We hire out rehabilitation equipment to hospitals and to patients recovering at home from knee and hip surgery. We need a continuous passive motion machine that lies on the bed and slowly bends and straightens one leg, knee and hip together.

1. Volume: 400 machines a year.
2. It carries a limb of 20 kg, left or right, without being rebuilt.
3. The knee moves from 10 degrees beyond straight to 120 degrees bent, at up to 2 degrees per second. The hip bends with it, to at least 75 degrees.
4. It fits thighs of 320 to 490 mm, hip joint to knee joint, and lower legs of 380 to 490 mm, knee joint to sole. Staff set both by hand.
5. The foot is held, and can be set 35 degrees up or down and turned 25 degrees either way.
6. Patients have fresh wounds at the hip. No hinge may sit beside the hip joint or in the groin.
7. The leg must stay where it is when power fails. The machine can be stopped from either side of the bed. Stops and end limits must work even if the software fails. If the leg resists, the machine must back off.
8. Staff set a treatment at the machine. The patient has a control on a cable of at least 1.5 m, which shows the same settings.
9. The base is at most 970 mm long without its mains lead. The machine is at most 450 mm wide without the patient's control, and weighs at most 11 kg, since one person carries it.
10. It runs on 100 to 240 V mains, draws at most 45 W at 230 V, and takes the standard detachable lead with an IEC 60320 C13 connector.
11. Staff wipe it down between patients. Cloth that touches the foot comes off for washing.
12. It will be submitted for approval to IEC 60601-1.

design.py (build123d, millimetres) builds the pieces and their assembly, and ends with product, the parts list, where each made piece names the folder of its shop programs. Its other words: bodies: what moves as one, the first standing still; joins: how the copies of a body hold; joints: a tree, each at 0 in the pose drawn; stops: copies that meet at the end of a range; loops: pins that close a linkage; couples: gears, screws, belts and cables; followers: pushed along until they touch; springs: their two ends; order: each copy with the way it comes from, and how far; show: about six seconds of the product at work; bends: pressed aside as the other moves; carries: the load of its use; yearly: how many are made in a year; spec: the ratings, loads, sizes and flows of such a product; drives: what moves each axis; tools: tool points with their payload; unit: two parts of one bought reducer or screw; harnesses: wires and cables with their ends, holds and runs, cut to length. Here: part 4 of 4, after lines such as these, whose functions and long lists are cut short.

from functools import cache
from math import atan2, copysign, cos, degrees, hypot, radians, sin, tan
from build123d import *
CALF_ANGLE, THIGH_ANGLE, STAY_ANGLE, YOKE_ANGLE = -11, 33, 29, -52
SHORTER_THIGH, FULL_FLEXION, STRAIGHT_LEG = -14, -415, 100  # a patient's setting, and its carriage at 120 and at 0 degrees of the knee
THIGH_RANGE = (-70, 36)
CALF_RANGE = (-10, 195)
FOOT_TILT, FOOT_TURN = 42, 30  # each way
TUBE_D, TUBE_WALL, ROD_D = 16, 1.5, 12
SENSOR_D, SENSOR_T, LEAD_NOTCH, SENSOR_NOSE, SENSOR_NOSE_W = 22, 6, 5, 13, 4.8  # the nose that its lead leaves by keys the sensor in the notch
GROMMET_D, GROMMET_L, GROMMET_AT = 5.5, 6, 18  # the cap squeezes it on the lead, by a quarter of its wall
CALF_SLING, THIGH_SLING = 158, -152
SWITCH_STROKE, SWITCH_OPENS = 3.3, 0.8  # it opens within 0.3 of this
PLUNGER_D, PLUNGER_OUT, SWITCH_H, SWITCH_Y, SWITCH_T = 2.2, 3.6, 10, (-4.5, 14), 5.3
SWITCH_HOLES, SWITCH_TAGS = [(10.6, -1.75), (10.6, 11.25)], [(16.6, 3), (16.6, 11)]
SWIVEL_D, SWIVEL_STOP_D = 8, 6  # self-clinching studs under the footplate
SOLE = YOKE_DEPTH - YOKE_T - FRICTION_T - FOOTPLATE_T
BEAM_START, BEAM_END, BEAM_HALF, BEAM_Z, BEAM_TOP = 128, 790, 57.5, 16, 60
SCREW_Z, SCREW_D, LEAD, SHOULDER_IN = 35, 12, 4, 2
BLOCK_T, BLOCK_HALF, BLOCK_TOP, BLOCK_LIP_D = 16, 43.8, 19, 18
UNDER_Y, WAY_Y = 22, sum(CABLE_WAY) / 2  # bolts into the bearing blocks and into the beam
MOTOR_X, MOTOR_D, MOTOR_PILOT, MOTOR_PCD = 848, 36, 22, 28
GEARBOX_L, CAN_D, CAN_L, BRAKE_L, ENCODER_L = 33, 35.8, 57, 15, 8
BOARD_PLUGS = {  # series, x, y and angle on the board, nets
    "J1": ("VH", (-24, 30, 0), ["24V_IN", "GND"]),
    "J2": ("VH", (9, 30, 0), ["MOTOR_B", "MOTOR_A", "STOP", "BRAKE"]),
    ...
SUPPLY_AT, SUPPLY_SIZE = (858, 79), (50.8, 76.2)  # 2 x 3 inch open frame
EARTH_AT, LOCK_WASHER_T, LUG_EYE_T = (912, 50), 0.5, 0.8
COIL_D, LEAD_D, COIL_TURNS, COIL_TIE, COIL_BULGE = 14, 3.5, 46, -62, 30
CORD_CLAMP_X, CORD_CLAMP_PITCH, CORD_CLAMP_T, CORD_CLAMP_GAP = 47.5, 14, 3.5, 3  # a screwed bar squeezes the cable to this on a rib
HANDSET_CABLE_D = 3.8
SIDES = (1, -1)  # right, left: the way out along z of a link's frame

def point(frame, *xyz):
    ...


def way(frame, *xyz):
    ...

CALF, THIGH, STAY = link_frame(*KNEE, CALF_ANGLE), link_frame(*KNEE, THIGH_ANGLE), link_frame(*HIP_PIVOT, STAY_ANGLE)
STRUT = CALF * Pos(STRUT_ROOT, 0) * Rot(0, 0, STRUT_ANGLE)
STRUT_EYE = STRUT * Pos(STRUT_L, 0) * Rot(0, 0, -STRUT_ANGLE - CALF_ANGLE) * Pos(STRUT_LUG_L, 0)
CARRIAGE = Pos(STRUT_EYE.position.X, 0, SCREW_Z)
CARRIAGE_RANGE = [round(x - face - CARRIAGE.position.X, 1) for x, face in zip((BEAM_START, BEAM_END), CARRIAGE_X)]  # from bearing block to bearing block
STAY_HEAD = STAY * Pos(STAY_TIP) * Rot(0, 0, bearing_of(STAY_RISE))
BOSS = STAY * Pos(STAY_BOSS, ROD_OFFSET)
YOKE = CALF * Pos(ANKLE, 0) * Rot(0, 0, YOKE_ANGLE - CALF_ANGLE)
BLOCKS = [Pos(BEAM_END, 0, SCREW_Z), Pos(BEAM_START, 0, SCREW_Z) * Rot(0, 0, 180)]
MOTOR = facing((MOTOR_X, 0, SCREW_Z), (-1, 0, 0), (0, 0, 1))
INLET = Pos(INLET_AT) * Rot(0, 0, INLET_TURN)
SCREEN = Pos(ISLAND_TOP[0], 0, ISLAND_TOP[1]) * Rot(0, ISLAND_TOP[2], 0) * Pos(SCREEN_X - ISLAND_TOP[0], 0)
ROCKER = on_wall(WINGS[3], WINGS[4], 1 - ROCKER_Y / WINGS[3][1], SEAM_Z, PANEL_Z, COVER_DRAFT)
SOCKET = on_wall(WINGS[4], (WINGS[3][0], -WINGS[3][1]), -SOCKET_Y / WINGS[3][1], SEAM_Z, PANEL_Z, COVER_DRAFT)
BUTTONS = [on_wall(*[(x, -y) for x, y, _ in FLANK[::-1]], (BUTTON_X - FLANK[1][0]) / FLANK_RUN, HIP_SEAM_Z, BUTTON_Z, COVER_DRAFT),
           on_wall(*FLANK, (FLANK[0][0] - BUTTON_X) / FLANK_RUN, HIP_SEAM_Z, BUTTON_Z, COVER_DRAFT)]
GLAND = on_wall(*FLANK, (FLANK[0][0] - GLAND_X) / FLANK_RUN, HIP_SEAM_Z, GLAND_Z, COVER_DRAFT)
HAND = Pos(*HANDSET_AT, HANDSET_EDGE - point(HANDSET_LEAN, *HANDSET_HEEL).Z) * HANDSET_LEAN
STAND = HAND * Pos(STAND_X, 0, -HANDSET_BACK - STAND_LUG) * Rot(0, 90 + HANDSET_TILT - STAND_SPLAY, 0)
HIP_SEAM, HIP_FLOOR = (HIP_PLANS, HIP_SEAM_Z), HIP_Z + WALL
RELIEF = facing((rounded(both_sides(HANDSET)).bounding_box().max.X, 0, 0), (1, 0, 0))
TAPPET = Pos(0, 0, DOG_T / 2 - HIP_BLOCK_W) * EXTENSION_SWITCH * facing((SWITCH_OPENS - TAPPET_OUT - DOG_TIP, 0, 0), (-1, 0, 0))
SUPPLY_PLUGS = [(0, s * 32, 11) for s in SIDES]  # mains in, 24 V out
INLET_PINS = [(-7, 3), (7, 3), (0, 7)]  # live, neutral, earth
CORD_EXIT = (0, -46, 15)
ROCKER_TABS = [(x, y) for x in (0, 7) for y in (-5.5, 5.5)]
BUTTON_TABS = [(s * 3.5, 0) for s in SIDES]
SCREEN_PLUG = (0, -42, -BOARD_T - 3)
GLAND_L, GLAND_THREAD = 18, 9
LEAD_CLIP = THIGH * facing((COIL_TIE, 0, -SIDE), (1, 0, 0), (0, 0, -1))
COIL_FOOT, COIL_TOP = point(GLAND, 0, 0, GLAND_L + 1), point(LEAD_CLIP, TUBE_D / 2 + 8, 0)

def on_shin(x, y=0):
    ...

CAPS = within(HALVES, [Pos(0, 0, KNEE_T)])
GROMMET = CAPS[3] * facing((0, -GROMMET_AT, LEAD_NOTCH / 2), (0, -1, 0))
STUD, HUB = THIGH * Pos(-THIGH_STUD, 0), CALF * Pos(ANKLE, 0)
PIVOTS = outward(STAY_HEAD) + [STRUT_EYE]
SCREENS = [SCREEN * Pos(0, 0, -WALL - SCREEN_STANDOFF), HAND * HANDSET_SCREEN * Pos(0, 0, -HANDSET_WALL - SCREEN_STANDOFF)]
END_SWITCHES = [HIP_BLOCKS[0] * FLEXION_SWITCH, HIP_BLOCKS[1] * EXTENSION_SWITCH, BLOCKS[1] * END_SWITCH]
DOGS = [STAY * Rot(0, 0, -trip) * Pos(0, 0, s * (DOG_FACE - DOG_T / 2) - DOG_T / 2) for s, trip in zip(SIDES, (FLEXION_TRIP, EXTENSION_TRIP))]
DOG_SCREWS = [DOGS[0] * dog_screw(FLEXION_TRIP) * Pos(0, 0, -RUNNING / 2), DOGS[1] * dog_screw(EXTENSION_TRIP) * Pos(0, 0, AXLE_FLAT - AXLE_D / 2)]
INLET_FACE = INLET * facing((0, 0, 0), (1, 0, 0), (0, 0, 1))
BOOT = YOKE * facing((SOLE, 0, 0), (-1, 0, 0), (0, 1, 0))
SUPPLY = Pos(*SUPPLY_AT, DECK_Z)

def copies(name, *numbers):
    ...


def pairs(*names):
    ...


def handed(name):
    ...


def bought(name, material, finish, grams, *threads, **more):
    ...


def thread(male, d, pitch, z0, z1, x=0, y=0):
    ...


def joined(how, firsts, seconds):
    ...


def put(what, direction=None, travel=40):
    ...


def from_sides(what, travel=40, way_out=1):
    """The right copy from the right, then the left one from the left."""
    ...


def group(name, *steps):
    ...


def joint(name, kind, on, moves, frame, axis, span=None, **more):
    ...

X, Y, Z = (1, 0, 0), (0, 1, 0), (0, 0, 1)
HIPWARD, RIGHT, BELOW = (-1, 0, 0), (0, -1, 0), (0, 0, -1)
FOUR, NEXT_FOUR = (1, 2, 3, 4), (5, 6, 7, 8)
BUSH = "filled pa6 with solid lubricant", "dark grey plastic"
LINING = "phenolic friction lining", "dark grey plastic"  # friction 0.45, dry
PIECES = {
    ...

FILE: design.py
    "Pivot bush": bought("wrapped composite bush 6 x 8 x 6", "mild steel strip with sintered bronze and PTFE lining", "tin-plated steel", 1),
    "Circlip": bought("shaft circlip DIN 471 8 x 0.8, groove 7.6 x 0.9", "spring steel", "blackened steel", 0.2, flexible=True),
    "Link circlip": bought("shaft circlip DIN 471 10 x 1, groove 9.6 x 1.1", "stainless spring steel", "stainless steel", 0.4, flexible=True),
    "Axle circlip": bought("shaft circlip DIN 471 12 x 1, groove 11.5 x 1.1", "spring steel", "blackened steel", 0.5, flexible=True),
    "Knee stop pin": bought("hardened dowel pin 6 m6 x 18, steel, ISO 8734", "hardened steel, 60 HRC", "ground steel", 4),
    "Sensor ring": {"bought": "ORING 19x1.5"},
    "Spring pin": bought("slotted spring pin ISO 8752 3 x 22, heavy duty", "spring steel", "blackened steel", 0.8),
    "Axle pin": bought("slotted spring pin ISO 8752 3 x 10, heavy duty, stainless", "stainless spring steel", "stainless steel", 0.35),
    "Earth lock washer": bought("serrated lock washer DIN 6798 A 4.3", "spring steel", "zinc steel", 0.1),
    "Ankle washer": bought("large washer ISO7093 M5, 15 x 1, stainless", "stainless steel 304", "stainless steel", 1.2),
    "Calf liner": bought("plain sleeve bush 12 x 13 x 10, plastic", *BUSH, 0.3),
    "Stay liner": bought("plain sleeve bush 12 x 13 x 5, plastic", *BUSH, 0.15),
    "Friction washer": bought("friction washer 8.2 x 46 x 1, clutch lining", *LINING, 3),
    "Hub lining": bought("friction washer 10.2 x 20 x 1, clutch lining", *LINING, 0.4),
    "Clamp lining": bought("friction washer 6.2 x 13 x 1, clutch lining", *LINING, 0.2),
    "Swivel knob": bought("star knob 40, M8 bush, DIN 6336", "pa6 on a brass bush", "black plastic", 22, thread(False, SWIVEL_D, 1.25, 0, 14)),
    "Thigh knob": bought("star knob 32, M6x40 stud, DIN 6336", "pa6 on a steel stud", "black plastic", 20, thread(True, 6, 1, 0, -40)),
    "Calf knob": bought("star knob 32, M6x12 stud, DIN 6336", "pa6 on a steel stud", "black plastic", 14, thread(True, 6, 1, 0, -12)),
    "Ankle knob": bought("knurled knob 20 with long collar, M6x16 stud", "pa6 on a steel stud", "black plastic", 13, thread(True, 6, 1, 0, -16)),
}

SLING_STRAPS = copies("Calf strap", *FOUR) + pairs("Long thigh strap", "Short thigh strap")
BOOT_PIECES = ["Boot sole-1", "Boot wall-1", "Toe strap-1", "Instep strap-1", "Instep tongue-1"]
INNER_RINGS, DOG_COPIES = [*pairs("Thrust inner ring"), "Bearing inner ring-1"], ["Flexion dog-1", "Extension dog-1"]
LIMITS = dict(zip(("hip limit", "extension limit", "carriage limit"), ["Flexion dog-1", "Tappet screw-1", "Carriage-1"]))  # each switch, and what presses it
BODIES = {
    "base": ["Beam-1"],
    "screw": ["Ball screw-1", "Gearbox shaft-1", "Coupling screw hub-1", "Coupling motor hub-1", "Coupling spider-1", "Circlip-3", *pairs("Set screw", "Lock nut"), *INNER_RINGS],
    "carriage": ["Carriage-1", "Ball nut-1", "Post-1", "Post foot-1", "Pivot bush-3", *pairs("Nut screw", "Nut washer"), *[f"{name}-{n}" for name in ("Guide shoe", "Shoe screw", "Post screw") for n in FOUR]],
    "calf": ["Strut-1", "Calf sling-1", "Sensor spindle-1", "Pivot pin-3", "Pivot clip-3", *handed("collar"), *SLING_STRAPS[:4], *copies("Cap screw", *FOUR), *copies("Spring pin", 1, 2, 5, 6),
             *pairs("Strut lug", "Calf tube", "Calf lug", "Pivot bush", "Calf knob", "Knee half", "Knee pin", "Knee washer", "Circlip", "Knee cap", "Keeper screw"), *copies("Calf liner", *FOUR)],
    "thigh": ["Thigh bow-1", "Thigh sling-1", "Knee cap-3", "Sensor cap-1", "Knee sensor-1", "Sensor ring-1", "Sensor grommet-1", "Lead clip-1", *pairs("Thigh tube"), *SLING_STRAPS[4:], *copies("Knee half", 3, 4),
              *copies("Cap screw", 5, 6), *copies("Spring pin", 3, 4), *pairs("Thigh end", "Link stud", "Knee bush", "Knee stop pin", "Sensor cap screw", "Link circlip")],
    "hip brackets": [*handed("hip bracket"), *pairs("Stay rod", "Hip axle", "Axle pin", "Axle circlip", "Dog screw"), *DOG_COPIES, "Tappet screw-1", *copies("Axle screw", *FOUR)],
    "stays": [*handed("stay tube"), *pairs("Stay boss", "Stay head", "Thigh knob", "Stay keeper screw", "Pivot pin", "Pivot clip"), *copies("Link circlip", 3, 4), *copies("Stay liner", *FOUR)],
    "links": [*pairs("Link"), *copies("Link bush", *FOUR)],
    "ankle": pairs("Calf rod", "Ankle hub", "Ankle washer", "Ankle screw"),
    "yoke": ["Yoke-1", *pairs("Clinch nut", "Ankle knob", "Hub lining", "Clamp washer"), *copies("Clamp lining", *FOUR)],
    "boot": ["Footplate-1", "Swivel stud-1", "Stop stud-1", "Friction washer-1", "Swivel washer-1", "Swivel knob-1", *BOOT_PIECES],
    "rocker": ["Mains rocker-1"],
    "right button": ["Stop button-1"],
    "left button": ["Stop button-2"],
    "stand": ["Handset stand-1"],
    **{f"{name} plunger": [f"End switch plunger-{n}"] for n, name in enumerate(LIMITS, 1)},
}

JOINS = [
    *joined("glue", pairs("Slot lip"), ["Beam-1"]),
    *joined("weld", ["Post-1"], ["Post foot-1"]),  # all welds are TIG
    *joined("weld", pairs("Stay rod"), handed("hip bracket")),
    *joined("weld", pairs("Stay boss", "Stay head"), handed("stay tube")),
    *joined("weld", pairs("Thigh tube"), ["Thigh bow-1"]),
    *joined("weld", pairs("Thigh tube") + pairs("Link stud"), pairs("Thigh end")),
    *joined("weld", pairs("Calf lug"), pairs("Calf tube")),
    *joined("weld", pairs("Strut lug"), ["Strut-1"]),
    *joined("glue", copies("Knee half", *FOUR), pairs("Calf tube") + pairs("Thigh tube")),  # retaining compound
    *joined("glue", handed("collar") * 2, pairs("Calf tube") + ["Strut-1"] * 2),
    *joined("press", copies("Spring pin", *FOUR, 5, 6), copies("Knee half", *FOUR) + handed("collar")),
    *joined("press", pairs("Knee pin"), pairs("Knee half")),
    *joined("press", pairs("Knee bush", "Knee stop pin"), copies("Knee half", 3, 4)),
    *joined("press", copies("Pivot bush", 1, 2, 3), pairs("Calf lug") + ["Post-1"]),
    *joined("press", copies("Link bush", *FOUR), pairs("Link")),
    *joined("press", copies("Hip bush", 1, 3, 2, 4), pairs("Hip block")),
    *joined("press", copies("Calf liner", 1, 3, 2, 4), pairs("Calf tube")),
    *joined("press", copies("Stay liner", 1, 3, 2, 4), handed("stay tube")),
    *joined("press", pairs("Axle pin"), pairs("Hip axle")),
    *joined("press", pairs("Clinch nut"), ["Yoke-1"]),
    *joined("glue", pairs("Hub lining") + copies("Clamp lining", 1, 3), ["Yoke-1"]),
    *joined("glue", pairs("Screen gasket"), pairs("Screen")),
    *joined("glue", copies("Seam seal", 1, 3, 2, 4), ["Drive cover-1", "Hip cover-1"]),
    *joined("press", ["Swivel stud-1", "Stop stud-1", "Earth stud-1"], 2 * ["Footplate-1"] + ["Drive plate-1"]),  # clinched: the sheet flows under their ribbed flush heads
    *joined("press", INNER_RINGS, ["Ball screw-1"]),
    *joined("glue", BOOT_PIECES[:2], ["Footplate-1"]),  # by self-adhesive hook tape, so that it comes off to be washed
    *joined("sew", ["Boot sole-1", *BOOT_PIECES[2:]], ["Boot wall-1"]),  # each strap at one place only
    *joined("tie", SLING_STRAPS, pairs("Calf tube", "Calf tube") + pairs("Thigh tube") + pairs("Thigh end")),  # closed by hook and loop
    *joined("tie", SLING_STRAPS, ["Calf sling-1"] * 4 + ["Thigh sling-1"] * 4),
    *joined("snap", copies("Link circlip", *FOUR), pairs("Link stud", "Stay boss")),
    ["Screen surround-1", "Drive cover-1", "glue"],
    ["Mains switch-1", "Drive cover-1", "snap"],
    ["Mains inlet-1", "Inlet bracket-1", "snap"],
    ["Mains plug-1", "Mains inlet-1", "press"],  # plugged in, held by its contacts
    ["Handset plug-1", "Handset socket-1", "press"],  # plugged in, held by its own latch
    ["Motor cradle-1", "Drive plate-1", "glue"],
    ["Lead gland-1", "Coiled lead-1", "clamp"],
    ["Lead clip-1", "Thigh tube-2", "tie"],
]

# The linkage's ranges take in all thigh settings; the carriage has the whole of its own at the longest.
# Knee sensor and encoder end each stroke: at -10 or 120 degrees of the knee, or at 104 of the hip, which comes first with short stays.
# The three limit switches stand behind them at every setting, and open before the knee's stop pins, the bearing blocks or the bed are met.
# Each setting but the foot's turn has a knob on both sides, which clamp and stop alike; holds_by and the stops name the right one
JOINTS = [
    joint("carriage", "slide", "base", "carriage", CARRIAGE, X, CARRIAGE_RANGE, after={"thigh length": THIGH_RANGE[1]}),
    joint("screw", "hinge", "base", "screw", BLOCKS[0], X),
    joint("strut pivot", "hinge", "carriage", "calf", STRUT_EYE, Z, (-25, 23)),
    joint("knee", "hinge", "calf", "thigh", CALF, Z, (-58, 77)),
    joint("hip", "hinge", "base", "hip brackets", STAY, Z, (-28.2, 77), after={"thigh length": THIGH_RANGE[0]}),
    joint("thigh length", "slide", "hip brackets", "stays", BOSS, X, THIGH_RANGE, holds_by=["Thigh knob-1", "Stay rod-1"]),
    joint("link", "hinge", "stays", "links", BOSS, Z, (-59, 25)),
    joint("calf length", "slide", "calf", "ankle", HUB, X, CALF_RANGE, holds_by=["Calf knob-1", "Calf rod-1"], after={"foot tilt": CALF_ANGLE - YOKE_ANGLE}),
    joint("foot tilt", "hinge", "ankle", "yoke", HUB, Z, [CALF_ANGLE - YOKE_ANGLE - s * FOOT_TILT for s in SIDES], holds_by=["Clamp lining-2", "Ankle hub-1"]),
    joint("foot turn", "hinge", "yoke", "boot", on_shin(SOLE), Z, (-FOOT_TURN, FOOT_TURN), holds_by=["Friction washer-1", "Yoke-1"]),
    joint("mains switch", "hinge", "base", "rocker", ROCKER * Pos(0, 0, 1), Y, (-20, 0)),
    joint("right stop", "slide", "base", "right button", BUTTONS[0], Z, (-3, 0), holds_by=["Stop switch-1", "Stop button-1"]),
    joint("left stop", "slide", "base", "left button", BUTTONS[1], Z, (-3, 0), holds_by=["Stop switch-2", "Stop button-2"]),
    joint("handset stand", "hinge", "base", "stand", STAND, Y, (0, 85), holds_by=["Handset stand-1", "Handset back-1"], lifted=True),
    *[joint(name, "slide", "base", f"{name} plunger", frame * Pos(0, 0, SWITCH_T / 2), X, (0, SWITCH_STROKE)) for name, frame in zip(LIMITS, END_SWITCHES)],
]
STOPS = {  # what meets at the low and at the high end
    "carriage": [["Carriage-1", "Bearing block-2"], ["Carriage-1", "Bearing block-1"]],
    "thigh length": 2 * [["Stay keeper screw-1", "Stay rod-1"]],
    "calf length": 2 * [["Keeper screw-1", "Calf rod-1"]],
    "foot tilt": 2 * [["Ankle knob-1", "Ankle hub-1"]],
    "foot turn": 2 * [["Stop stud-1", "Yoke-1"]],
}


def knee_hinge(n):
    return [group(f"thigh half {n}", put(f"Knee half-{n + 2}"), put(f"Knee bush-{n}", Y), put(f"Knee stop pin-{n}", Y)),
            group(f"knee {n}", put(f"Knee half-{n}"), put(f"Knee pin-{n}", RIGHT), put(f"Knee washer-{n}", Y), put(f"@thigh half {n}", Y), put(f"Circlip-{n}", Y),
                  put(f"Knee cap-{n}", RIGHT), put(copies("Cap screw", 2 * n - 1, 2 * n), RIGHT))]


def side_groups(n, out, inward):
    """What is built aside for the right (1) or the left (2) side."""
    return [
        *knee_hinge(n),
        group(f"axle {n}", put(f"Hip axle-{n}"), put(f"Axle pin-{n}", out)),
        group(f"hip block {n}", put(f"Hip block-{n}"), put(f"Hip bush-{2 * n - 1}", out), put(f"Hip bush-{2 * n}", inward), put(f"@axle {n}", out), put(DOG_COPIES[n - 1], inward),
              put(f"Axle circlip-{n}", inward), put(f"Dog screw-{n}", way(DOG_SCREWS[n - 1], *Z)),
              put([f"End switch-{n}", f"End switch plunger-{n}"], inward), put(copies("Switch screw", 2 * n - 1, 2 * n), inward)),
        group(f"bracket {n}", put(handed("hip bracket")[n - 1]), put(f"Stay rod-{n}", way(STAY, *X))),
        group(f"stay {n}", put(handed("stay tube")[n - 1]), put(f"Stay boss-{n}", out), put(f"Stay head-{n}", way(STAY_HEAD, *X)),
              *[put(liner, way(STAY, *HIPWARD), 50) for liner in copies("Stay liner", 2 * n - 1, 2 * n)], put(f"@bracket {n}", way(STAY, *HIPWARD), 100), put(f"Stay keeper screw-{n}", inward)),
        group(f"calf tube {n}", put(f"Calf tube-{n}"), put(f"Calf lug-{n}", way(CALF, *RIGHT)), put(f"Pivot bush-{n}", out),
              *[put(liner, way(CALF, *X), 50) for liner in copies("Calf liner", 2 * n - 1, 2 * n)]),
        group(f"link {n}", put(f"Link-{n}"), put(copies("Link bush", n, n + 2), inward)),
        group(f"ankle {n}", put(f"Ankle hub-{n}"), put(f"Calf rod-{n}", way(CALF, *HIPWARD))),
    ]


ORDER = [
    *side_groups(1, RIGHT, Y), *side_groups(2, Y, RIGHT),
    group("post", put("Post foot-1"), put("Post-1", Z), put("Pivot bush-3", Y)),
    group("carriage", put("Carriage-1"), put(pairs("Nut washer"), HIPWARD), put(["Ball screw-1", "Ball nut-1"], HIPWARD, 300), put(pairs("Nut screw"), HIPWARD),
          put(pairs("Guide shoe"), Y), put(pairs("Shoe screw"), Y), put(copies("Guide shoe", 3, 4), RIGHT), put(copies("Shoe screw", 3, 4), RIGHT),
          put("@post", Z), put(copies("Post screw", *FOUR), Z)),
    put("Beam-1"), *[{"put": [lip], "path": [(0, -2 * s, 0), (0, 0, 20)]} for lip, s in zip(pairs("Slot lip"), SIDES)], put("@carriage", X, 700),
    put("Bearing block-1", X, 60), put(copies("Block screw", *FOUR), X), put("Bearing block-2", HIPWARD), put(copies("Block screw", *NEXT_FOUR), HIPWARD),
    *[put([f"Thrust outer ring-{n}", f"Thrust inner ring-{n}"], X, 50) for n in (1, 2)], put(["Bearing outer ring-1", "Bearing inner ring-1"], HIPWARD, 50),
    put("Circlip-3", HIPWARD), put("Lock nut-1", X), put("Lock nut-2", X), put("Bearing retainer-1", X), put(pairs("Flange screw"), X),
    put(["End switch-3", "End switch plunger-3"], HIPWARD), put(copies("Switch screw", 5, 6), Z), put("Slot end-1", Z), put("Slot end screw-1", Z),
    group("chassis", put("Drive plate-1"), put("Earth stud-1", BELOW)),
    put("@chassis", BELOW), put(pairs("Screw M4x10", "Screw M4x12"), BELOW),
    put("Coupling screw hub-1", X), put("Set screw-1", Z), put("Coupling spider-1", X),
    group("motor", put(["Gearbox-1", "Gearbox shaft-1", "Motor-1", "Motor brake-1", "Motor encoder-1"]), put("Motor bracket-1", HIPWARD), put(copies("Flange screw", 3, 4, 5, 6), HIPWARD),
          put(copies("Motor bushing", *FOUR), Z), put("Coupling motor hub-1", HIPWARD), put("Set screw-2", Z)),
    put("@motor", X, 130), put(copies("Shoulder screw", *FOUR), Z), put("Motor cradle-1", X, 60),
    put("Inlet bracket-1", Z), put(copies("Board screw", 9, 10), Z), put("Mains inlet-1", way(INLET, *X), 50),
    put(copies("Standoff", *FOUR, *NEXT_FOUR), Z), put("Earth lock washer-1", Z), put("Earth nut-1", Z),
    put("Power supply-1", Z), put("Main board-1", Z), put(copies("Board screw", *FOUR, *NEXT_FOUR), Z),
    put("Drive tray-1", BELOW, 60),
    put("Hip tray-1", BELOW), put(pairs("Beam spacer"), BELOW), put("Hip plate-1", BELOW), put(pairs("Screw M4x20", "Screw M4x18"), BELOW),
    put("@hip block 1", Z), put("@hip block 2", Z), put(copies("Hip block screw", *FOUR), BELOW),
    put(copies("Rubber foot", *FOUR, *NEXT_FOUR), BELOW), put(copies("Screw M3x14", *FOUR) + pairs("Screw M3x10", "Screw M3x6"), BELOW),
    group("drive cover", put("Drive cover-1"), put("Screen gasket-1", way(SCREEN, *BELOW), 70), put(["Screen-1", "Screen board-1"], way(SCREEN, *BELOW), 70), put(copies("Screen screw", *FOUR), way(SCREEN, *BELOW), 70),
          put("Screen surround-1", Z), put(["Mains switch-1", "Mains rocker-1"], way(ROCKER, *Z)), put("Handset socket-1", way(SOCKET, *Z)), put("Socket nut-1", way(SOCKET, *BELOW), 20)),
    put("@drive cover", Z, 90), put(copies("Cover screw", *FOUR), BELOW, 70), *from_sides(copies("Seam seal", 2, 1)),
    *from_sides(["@stay 1", "@stay 2", *copies("Axle screw", 1, 3, 2, 4)]),

    group("thigh frame", put("Thigh bow-1"), *from_sides(pairs("Thigh tube")), put(pairs("Thigh end"), way(THIGH, *HIPWARD)), *from_sides(pairs("Link stud"))),
    group("leg frame", put("Strut-1"), put(pairs("Strut lug"), X), put(handed("collar"), way(STRUT, *HIPWARD)),
          *[put(f"@{name} {n}", way(CALF, *HIPWARD), 80) for name in ("calf tube", "knee") for n in (1, 2)],
          put("@thigh frame", way(THIGH, *HIPWARD)), *from_sides(copies("Spring pin", *FOUR, 5, 6)),
          put("Knee cap-3", Y), put(copies("Cap screw", 5, 6), Y)),
    put("@leg frame", Z), put("Pivot pin-3", RIGHT), put("Pivot clip-3", way(PIVOTS[2], *RIGHT), 12),
    *from_sides(pairs("Pivot pin")), *[put(f"Pivot clip-{n}", way(PIVOTS[n - 1], *RIGHT), 12) for n in (1, 2)],
    *from_sides(["@link 1", "@link 2", *copies("Link circlip", *FOUR)]), *from_sides(pairs("Thigh knob"), 50),
    put("Tappet screw-1", way(DOGS[1] * TAPPET, *Z)),  # with the knee at -11 degrees it is turned in until the switch opens; all three limits are then tried
    group("hip cover", put("Hip cover-1"),
          *[step for n, frame in enumerate(BUTTONS, 1) for step in (put([f"Stop switch-{n}", f"Stop button-{n}"], way(frame, *Z)), put(f"Stop switch nut-{n}", way(frame, *BELOW), 28))],
          put("Lead gland-1", way(GLAND, *Z)), put("Gland nut-1", way(GLAND, *BELOW), 28), put("Coiled lead-1", way(GLAND, *Z))),
    {"put": ["@hip cover"], "path": [(0, 0, 45), (200, 0, 0), (0, 400, 0)]}, put(copies("Hip cover screw", *FOUR), BELOW), *from_sides(copies("Seam seal", 4, 3), 5),
    {"put": ["Lead clip-1"], "in_place": "tied"}, put(["Knee sensor-1", "Sensor spindle-1"], Y),
    put("Sensor grommet-1", Y),  # the lead is threaded through it, soldered and sleeved while the sensor lies open
    put("Sensor ring-1", Y), put("Sensor cap-1", Y), put(pairs("Sensor cap screw"), Y),

    group("boot", put("Boot sole-1"), put("Boot wall-1", way(BOOT, *Z), 70), put("Instep tongue-1", way(BOOT, *Z), 70), put("Instep strap-1", way(BOOT, *Z), 130)),
    group("footplate", put("Footplate-1"), put(["Swivel stud-1", "Stop stud-1"], way(BOOT, *Z)), put("Friction washer-1", way(YOKE, *X))),
    group("foot", put("Yoke-1"), *from_sides(pairs("Clinch nut"), 20, -1), *from_sides([*pairs("Hub lining"), *copies("Clamp lining", 1, 3), "@ankle 1", "@ankle 2"]),
          *from_sides(copies("Clamp lining", 2, 4) + pairs("Clamp washer", "Ankle knob")), *from_sides(pairs("Ankle washer", "Ankle screw"), 30, -1),
          put("@footplate", way(BOOT, *Z)), *[put(f"{name}-1", way(YOKE, *X)) for name in ("Swivel washer", "Swivel knob")],
          put("@boot", way(BOOT, *Z), 100), {"put": ["Toe strap-1"], "in_place": "wound"}),
    put("@foot", way(CALF, *X), 260), *from_sides(pairs("Keeper screw"), 20, -1), *from_sides(pairs("Calf knob")),
    put("Calf sling-1", way(CALF, *Y), 80), put("Thigh sling-1", way(THIGH, *Y), 80), {"put": SLING_STRAPS, "in_place": "threaded"},

    group("handset", put("Handset front-1"), put("Screen gasket-2", way(HAND, *BELOW)), put(["Screen-2", "Screen board-2"], way(HAND, *BELOW)), put(copies("Screen screw", *NEXT_FOUR), way(HAND, *BELOW)),
          put("Strain relief-1", way(HAND, *BELOW)), put("Cord clamp-1", way(HAND, *BELOW)), put(pairs("Cord clamp screw"), way(HAND, *BELOW)),
          put("Handset back-1", way(HAND, *BELOW)), put(copies("Cover screw", *NEXT_FOUR), way(HAND, *BELOW)), put("Handset stand-1", way(HAND, *BELOW))),
    put("@handset", Z), put(["Handset plug-1", "Plug boot-1"], way(SOCKET, *Z)), put("Mains plug-1", way(INLET, *X)),
]


def plug(ref):
    return {"board": "Main board-1", "ref": ref}


def end(on, by, frame, at, out, row=None, **more):
    return {"on": on, "by": by, "at": point(frame, *at), "out": way(frame, *out), **({"row": way(frame, *row)} if row else {}), **more}


def tags(on, by, frame, out, row, **pins):
    """An end whose wires each go to a tag of their own."""
    middle = sum(map(Vector, pins.values()), Vector()) / len(pins)
    return end(on, by, frame, middle, out, row, pins={name: point(frame, *at) for name, at in pins.items()})


def tape(on, at, along):
    return {"by": "tape", "on": on, "at": at, "along": along}


def one_to_one(ref, far, size, colours):
    """Wires from a plug of the board to the same pins of the far end, each colour with its amps."""
    return [[net, f"{ref}.{n}", f"{far}.{n}", f"{size} {colour}", amps] for n, (net, (colour, amps)) in enumerate(zip(BOARD_PLUGS[ref][2], colours.items()), 1)]


def rocker_tags(first):
    live, neutral = ROCKER_TABS[first:first + 2]
    return tags("Mains switch-1", "spade 4.8", ROCKER, BELOW, Y, L=(*live, -20), N=(*neutral, -20))


def stop_tags(n):
    a, b = BUTTON_TABS
    return tags(f"Stop switch-{n}", "solder", BUTTONS[n - 1], BELOW, X, A=(*a, -27), B=(*b, -27))


def end_switch_tags(n, out):
    common, closed = SWITCH_TAGS
    return tags(f"End switch-{n}", "solder", END_SWITCHES[n - 1], out, Y, COM=(*common, SWITCH_T / 2), NC=(*closed, SWITCH_T / 2))


SERIAL = {"red": 0.4, "yellow": 0.01, "green": 0.01, "black": 0.4}
SENSOR_CORES = [("+5V", "red"), ("KNEE", "white"), ("GND", "black")]
LEAD_PLUG, STOP_PLUG = [Pos(136, s * 80, HIP_FLOOR + 4.5) for s in SIDES]  # the hip cover is wired on the bench, and unplugs here
MOTOR_TAIL, MOTOR_AMPS, TRIP_AMPS, STOP_AMPS = -GEARBOX_L - CAN_L, 1, 1.25, 0.17

# Rails: mains 100 to 240 V, 0.7 A, through a T 1.6 A fuse in each pole of the inlet and the 2-pole switch to the supply.
#   Chassis and beam are earthed at the stud.
#   24 V, 2.7 A from the supply (J1, fuse 2.5 A). 5 V, 2 A from converter U1. VM is 24 V behind stop relay K1.
# Motor, 1 A, limited to 1.5 A: bridge U2 on VM, J2. Encoder: J3. Brake, 0.15 A: Q2, J2.
# Stop buttons, J6: they latch, and feed both K1's coil and the brake. After their release U12 keeps both off until a new start.
# Limit switches, J6: gates U7 and U8 bar their direction and short the motor. None of these needs the controller.
# Overload: U9 trips at a current that U13 sets from the knee sensor, at 1.25 A at most. The controller can only lower it, for the chosen force.
#   U10 or U11 then bars that direction alone, and the drive reverses.
#   If the knee sensor's signal leaves its range, U13 drops K1 and the brake.
#   If it stands still while the encoder turns, the controller stops the drive.
# Knee sensor, by the coiled lead: J6.
# Screens, 5 V and RS-232: J4 for the housing's, J5 and the socket for the handset's. There is no fan.
HARNESSES = [
    {"name": "Mains in", "after": "Power supply-1",
     "ends": {"inlet": tags("Mains inlet-1", "spade 6.3", INLET_FACE, BELOW, Y, L=(*INLET_PINS[0], -32), N=(*INLET_PINS[1], -32)), "switch": rocker_tags(0)},
     "runs": [{"via": ["inlet", 125, (885, 100, 50), (872, 124, 58), (845, 124, 58), "switch"], "cover": "twisted"}],
     "wires": [["L", "inlet.L", "switch.L", "0.75 mm2 brown", 0.7], ["N", "inlet.N", "switch.N", "0.75 mm2 blue", 0.7]]},
    {"name": "Earth", "after": "Mains inlet-1",
     "ends": {"inlet": end("Mains inlet-1", "spade 6.3", INLET_FACE, (*INLET_PINS[2], -32), BELOW, Y),
              "chassis": end("Earth stud-1", "ring M4", Pos(*EARTH_AT, BEAM_Z), (0, 0, LOCK_WASHER_T), HIPWARD, Z, after="Earth lock washer-1")},
     "runs": [["inlet", 55, (889, 66, 28), "chassis"]],
     "wires": [["PE", "inlet.1", "chassis.1", "0.75 mm2 green-yellow"]]},
    {"name": "Switched mains", "after": "Power supply-1",
     "ends": {"switch": rocker_tags(2), "supply": end("Power supply-1", "JST VH 3", SUPPLY, SUPPLY_PLUGS[0], Z, X)},
     "runs": [["switch", 70, (842, 110, 50), (852, 106, 58), "supply"]],
     "wires": [["L switched", "switch.L", "supply.1", "0.75 mm2 brown", 0.7], ["N switched", "switch.N", "supply.3", "0.75 mm2 blue", 0.7]]},
    {"name": "24 V", "after": "Main board-1",
     "ends": {"J1": plug("J1"), "supply": end("Power supply-1", "JST VH 2", SUPPLY, SUPPLY_PLUGS[1], Z, X)},
     "holds": {"gearbox": tape("Gearbox-1", (SUPPLY_AT[0], 0, SCREW_Z + MOTOR_D / 2 + 2), Y)},
     "runs": [["J1", 65, "gearbox", 60, "supply"]],
     "wires": one_to_one("J1", "supply", "AWG20", {"red": 2, "black": 2})},
    {"name": "Motor", "after": "Main board-1",
     "ends": {"J2": plug("J2"), "motor": end("Motor-1", "lead", MOTOR, (0, -MOTOR_D / 2, MOTOR_TAIL + 8), RIGHT, Z),
              "brake": end("Motor brake-1", "lead", MOTOR, (0, 1.5 - MOTOR_D / 2, MOTOR_TAIL - 5), RIGHT, Z)},
     "holds": {"fork": {"at": (915, -33, 48), "along": X}},
     "runs": [{"via": ["J2", 45, "fork"], "cover": "twisted"}, ["fork", 28, "motor"], ["fork", 40, "brake"]],
     "wires": [*one_to_one("J2", "motor", "AWG22", {"black": MOTOR_AMPS, "red": MOTOR_AMPS}), ["STOP", "J2.3", "brake.1", "AWG22 orange", 0.15], ["BRAKE", "J2.4", "brake.2", "AWG22 grey", 0.15]]},
    {"name": "Encoder", "after": "Main board-1",
     "ends": {"J3": plug("J3"), "encoder": end("Motor encoder-1", "lead", MOTOR, (0, 4 - MOTOR_D / 2, MOTOR_TAIL - BRAKE_L - ENCODER_L / 2), RIGHT, X)},
     "runs": [{"via": ["J3", 90, (922, -50, 50), (948, -42, 42), "encoder"], "cover": "twisted"}],
     "wires": one_to_one("J3", "encoder", "AWG26", {"red": 0.02, "black": 0.02, "yellow": 0.01, "green": 0.01})},
    {"name": "Housing screen", "after": "Main board-1",
     "ends": {"J4": plug("J4"), "screen": end("Screen board-1", "JST XH 4", SCREENS[0], SCREEN_PLUG, RIGHT, X, keyed="blue housing")},
     "runs": [{"via": ["J4", 125, (895, -108, 55), (886, -75, 62), "screen"], "cover": "twisted"}],
     "wires": one_to_one("J4", "screen", "AWG24", SERIAL)},
    {"name": "Handset socket", "after": "Main board-1",
     "ends": {"J5": plug("J5"), "socket": end("Handset socket-1", "solder", SOCKET, (0, 0, -17), BELOW, Y, pitch=1.8)},
     "runs": [{"via": ["J5", 95, (850, -125, 55), (830, -118, 58), "socket"], "cover": "twisted"}],
     "wires": one_to_one("J5", "socket", "AWG26", SERIAL)},
    {"name": "Beam", "after": "Hip block screw-1",
     "ends": {"J6": {**plug("J6"), "fitted_in_place": True}, "hip": end_switch_tags(1, X), "extension": end_switch_tags(2, Z), "carriage": end_switch_tags(3, Z),
              "stop": end("Hip tray-1", "JST SM 2", STOP_PLUG, (0, 0, 0), HIPWARD, Y, mates="Stop buttons.plug"),
              "knee": end("Hip tray-1", "JST SM 3", LEAD_PLUG, (0, 0, 0), HIPWARD, Y, mates="Coiled lead.plug")},
     "holds": {"drive": tape("Drive plate-1", (816, -WAY_Y, BEAM_Z + 2.5), HIPWARD), "fork": {"at": (BEAM_START - BLOCK_T / 2, -WAY_Y, 29), "along": HIPWARD},
               "block": tape("Bearing block-2", (BEAM_START - BLOCK_T / 2, -12, SCREW_Z + BLOCK_TOP + 2), Y), "floor": tape("Hip tray-1", (92, 70, HIP_FLOOR + 1.5), HIPWARD)},
     "runs": [["J6", 65, (826, -70, 45), "drive"], {"via": ["drive", 700, (BEAM_END - 10, -WAY_Y, 29), (BEAM_START + 30, -WAY_Y, 29), "fork"], "cover": "sleeve", "dressed": True},  # it lies loose in the beam's cable way
              ["fork", 75, (102, -64, 27), (84, -85, 22), "hip"], ["fork", 95, (104, -60, 40), (92, -78, 36), (104, -84, 18), "stop"], ["fork", 65, (108, -44, 52), "block"],
              ["block", 45, (115, 12, 57), "carriage"], ["block", 130, (120, 30, 57), (114, 54, 45), (108, 66, 18), "floor", 34, (72, 78, 15), "extension"],
              ["block", 140, (122, 30, 57), (112, 56, 48), (100, 78, 28), "knee"]],
     "wires": [["+24V", "J6.1", "stop.1", "AWG24 orange", STOP_AMPS], ["STOP", "J6.2", "stop.2", "AWG24 yellow", STOP_AMPS],
               *[[net, f"J6.{n + 2}", f"knee.{n}", f"AWG26 {colour}", 0.01] for n, (net, colour) in enumerate(SENSOR_CORES, 1)],
               ["+5V", "J6.6", "carriage.COM", "AWG26 pink", 0.01], ["+5V", "carriage.COM", "extension.COM", "AWG26 pink", 0.01], ["FLEX_LINK", "carriage.NC", "hip.COM", "AWG26 grey", 0.01],
               ["FLEX_OK", "hip.NC", "J6.7", "AWG26 violet", 0.01], ["EXTEND_OK", "extension.NC", "J6.8", "AWG26 green", 0.01]]},
    {"name": "Stop buttons", "after": "Stop switch nut-2",
     "ends": {"right": stop_tags(1), "left": stop_tags(2), "plug": end("Hip tray-1", "JST SM 2", STOP_PLUG, (0, 0, 0), X, Y, mates="Beam.stop")},
     "holds": {"fork": {"at": (134, -58, 54), "along": Y}, "roof": tape("Hip cover-1", (108, 0, 57), Y)},
     "runs": [["plug", 120, (176, -80, 17), (180, -70, 32), (152, -68, 54), "fork"], ["right", 22, "fork"], ["fork", 75, (110, -34, 57), "roof", 95, (108, 36, 57), (126, 60, 54), "left"]],
     "wires": [["+24V", "plug.1", "right.A", "AWG24 orange", STOP_AMPS], ["STOP_LINK", "right.B", "left.A", "AWG24 white", STOP_AMPS], ["STOP", "left.B", "plug.2", "AWG24 yellow", STOP_AMPS]]},
    {"name": "Coiled lead", "after": "Coiled lead-1",
     "ends": {"coil": end("Lead gland-1", "lead", GLAND, (0, 0, -GLAND_THREAD), BELOW, Y), "plug": end("Hip tray-1", "JST SM 3", LEAD_PLUG, (0, 0, 0), X, Y, mates="Beam.knee", fitted_in_place=True)},
     "runs": [["coil", 95, (163, 68, 47), (180, 70, 28), (172, 80, 17), "plug"]],
     "wires": [[net, f"coil.{n}", f"plug.{n}", f"AWG26 {colour}", 0.01] for n, (net, colour) in enumerate(SENSOR_CORES, 1)]},
    {"name": "Knee sensor", "after": "Sensor grommet-1",  # the coiled lead's upper tail
     "ends": {"sensor": end("Knee sensor-1", "solder", CAPS[3], (0, -SENSOR_NOSE, LEAD_NOTCH / 2), RIGHT, X, pitch=1.3), "coil": end("Lead clip-1", "lead", LEAD_CLIP, (TUBE_D / 2 + 4, 0, 3), Z)},
     "holds": {"grommet": {"by": "Sensor grommet-1", "at": point(GROMMET, 0, 0, GROMMET_L / 2), "along": way(GROMMET, *Z)}},
     "runs": [["sensor", 7, "grommet", 90, (198, 148, 270), (178, 149, 264), (158, 148, 280), "coil"]],
     "cables": [{"kind": "3x0.14 black cable", "d": LEAD_D, "from": "sensor", "to": "coil", "cores": [[net, str(n), str(n), colour, 0.01] for n, (net, colour) in enumerate(SENSOR_CORES, 1)]}]},
    {"name": "Handset", "after": "Strain relief-1",  # 2 m, to reach a lying patient's hands; the slack lies under the beam
     "ends": {"plug": end("Handset socket-1", "push-pull 4", SOCKET, (0, 0, 56), Z, drawn="Plug boot-1", after="Plug boot-1"),
              "screen": end("Screen board-2", "JST XH 4", SCREENS[1], SCREEN_PLUG, RIGHT, X, fitted_in_place=True)},
     "holds": {"clamp": {"by": "Cord clamp-1", "at": point(HAND, CORD_CLAMP_X, 0, 0), "along": way(HAND, *X), "after": "Cord clamp-1"},
               "grip": {"by": "Strain relief-1", "at": point(HAND * RELIEF, 0, 0, 3), "along": way(HAND * RELIEF, *Z)}},
     "runs": [["screen", 124, point(HAND, 16, -68, -2), point(HAND, 28, -45, -5), point(HAND, 25, -15, -3), "clamp", 11, "grip", 2000, (700, -122, 82), (738, -125, 45), (760, -150, 8), (800, -175, 2), (818, -205, 2),
               (795, -230, 2), (762, -205, 2), (745, -155, 2), (725, -90, 2), (715, 10, 2), (650, 52, 2), (265, 52, 2), (232, 30, 2), (265, 8, 2), (640, 10, 2), (685, -55, 2),
               (630, -115, 4), (575, -110, 30), (552, -80, 50), (580, -63, 52), (660, -80, 48), "plug"]],
     "cables": [{"kind": "4x0.14 grey cable", "d": HANDSET_CABLE_D, "from": "plug", "to": "screen",
                 "cores": [[net, str(n), str(n), colour, amps] for n, (net, (colour, amps)) in enumerate(zip(BOARD_PLUGS["J5"][2], SERIAL.items()), 1)]}]},
    {"name": "Mains cord",  # it goes on to a moulded wall plug
     "ends": {"plug": end("Mains inlet-1", "C13", INLET_FACE, CORD_EXIT, Z, drawn="Mains plug-1", exit=way(INLET_FACE, *RIGHT)), "wall": {"by": "open", "at": (965, -260, 3.2), "out": Y}},
     "runs": [["plug", 605, (955, 185, 25), (1000, 200, 5), (1035, 130, 3.2), (1015, 0, 3.2), (975, -130, 3.2), "wall"]],
     "cables": [{"kind": "3x0.75 black mains cable", "d": 6, "from": "plug", "to": "wall",
                 "cores": [["L", "L", "L", "brown", 0.7], ["N", "N", "N", "blue", 0.7], ["PE", "PE", "PE", "green-yellow", 0]]}]},
]

MOTOR_TORQUE, MOTOR_RPM, LIMB_KG = 0.6, 300, 20  # the speed is that without load
THRUST = round(MOTOR_TORQUE * 1000 * radians(360) * 0.9 / LEAD)  # the limb and the shoes' friction ask 625 N at most, with the leg straight

product = {
    "name": "Knee and hip CPM machine",
    "yearly": 400,
    "pieces": PIECES,
    "bodies": BODIES,
    "joins": JOINS,
    "joints": JOINTS,
    "stops": [{"joint": j["name"], "at": at, "between": pair} for j in JOINTS if j["name"] in STOPS for at, pair in zip(j["range"], STOPS[j["name"]])],
    "loops": [{"between": ["stays", "calf"], "at": STAY_HEAD.position, "axis": Y}, {"between": ["links", "thigh"], "at": STUD.position, "axis": Y}],
    "couples": [{"follows": "screw", "drive": "carriage", "ratio": -360 / LEAD, "between": ["Ball screw-1", "Ball nut-1"], "unit": True}],
    "drives": [{"joint": "carriage", "by": ["Gearbox-1", "Gearbox shaft-1"], "rated": THRUST, "peak": THRUST * TRIP_AMPS / MOTOR_AMPS, "speed": MOTOR_RPM / 60 * LEAD, "brake": True}],
    "tools": [{"on": "Calf sling-1", "at": point(CALF, CALF_SLING, -50), "payload_kg": LIMB_KG}],
    "bends": [*[[lip, "Post-1"] for lip in pairs("Slot lip")], ["Handset stand-1", "Handset back-1"]],
    "followers": [{"joint": name, "between": [f"End switch plunger-{n}", striker], "toward": -1} for n, (name, striker) in enumerate(LIMITS.items(), 1)],
    "springs": [{"copy": "Coiled lead-1", "from": ["base", COIL_FOOT], "to": ["thigh", COIL_TOP]}],  # a cable that stretches and carries no load
    "harnesses": HARNESSES,
    "order": ORDER,
    "carries": [{"on": ["Calf sling-1"], "newtons": 100}, {"on": ["Thigh sling-1"], "newtons": 75}, {"on": ["Footplate-1"], "newtons": 25}],
    "show": [{"move": {"carriage": STRAIGHT_LEG, "foot tilt": 35, "calf length": 80, "thigh length": SHORTER_THIGH}, "seconds": 1.5},
             {"move": {"carriage": FULL_FLEXION, "foot turn": 15, "thigh length": SHORTER_THIGH}, "seconds": 2.5},
             {"move": {"carriage": 0, "foot turn": 0, "thigh length": 0}, "seconds": 1.5},
             {"move": {"foot tilt": 0, "calf length": 0}, "seconds": 0.8}],
    "spec": {"size": [970, None, None], "grams": 11000, "volts": 230, "watts": 45},
}
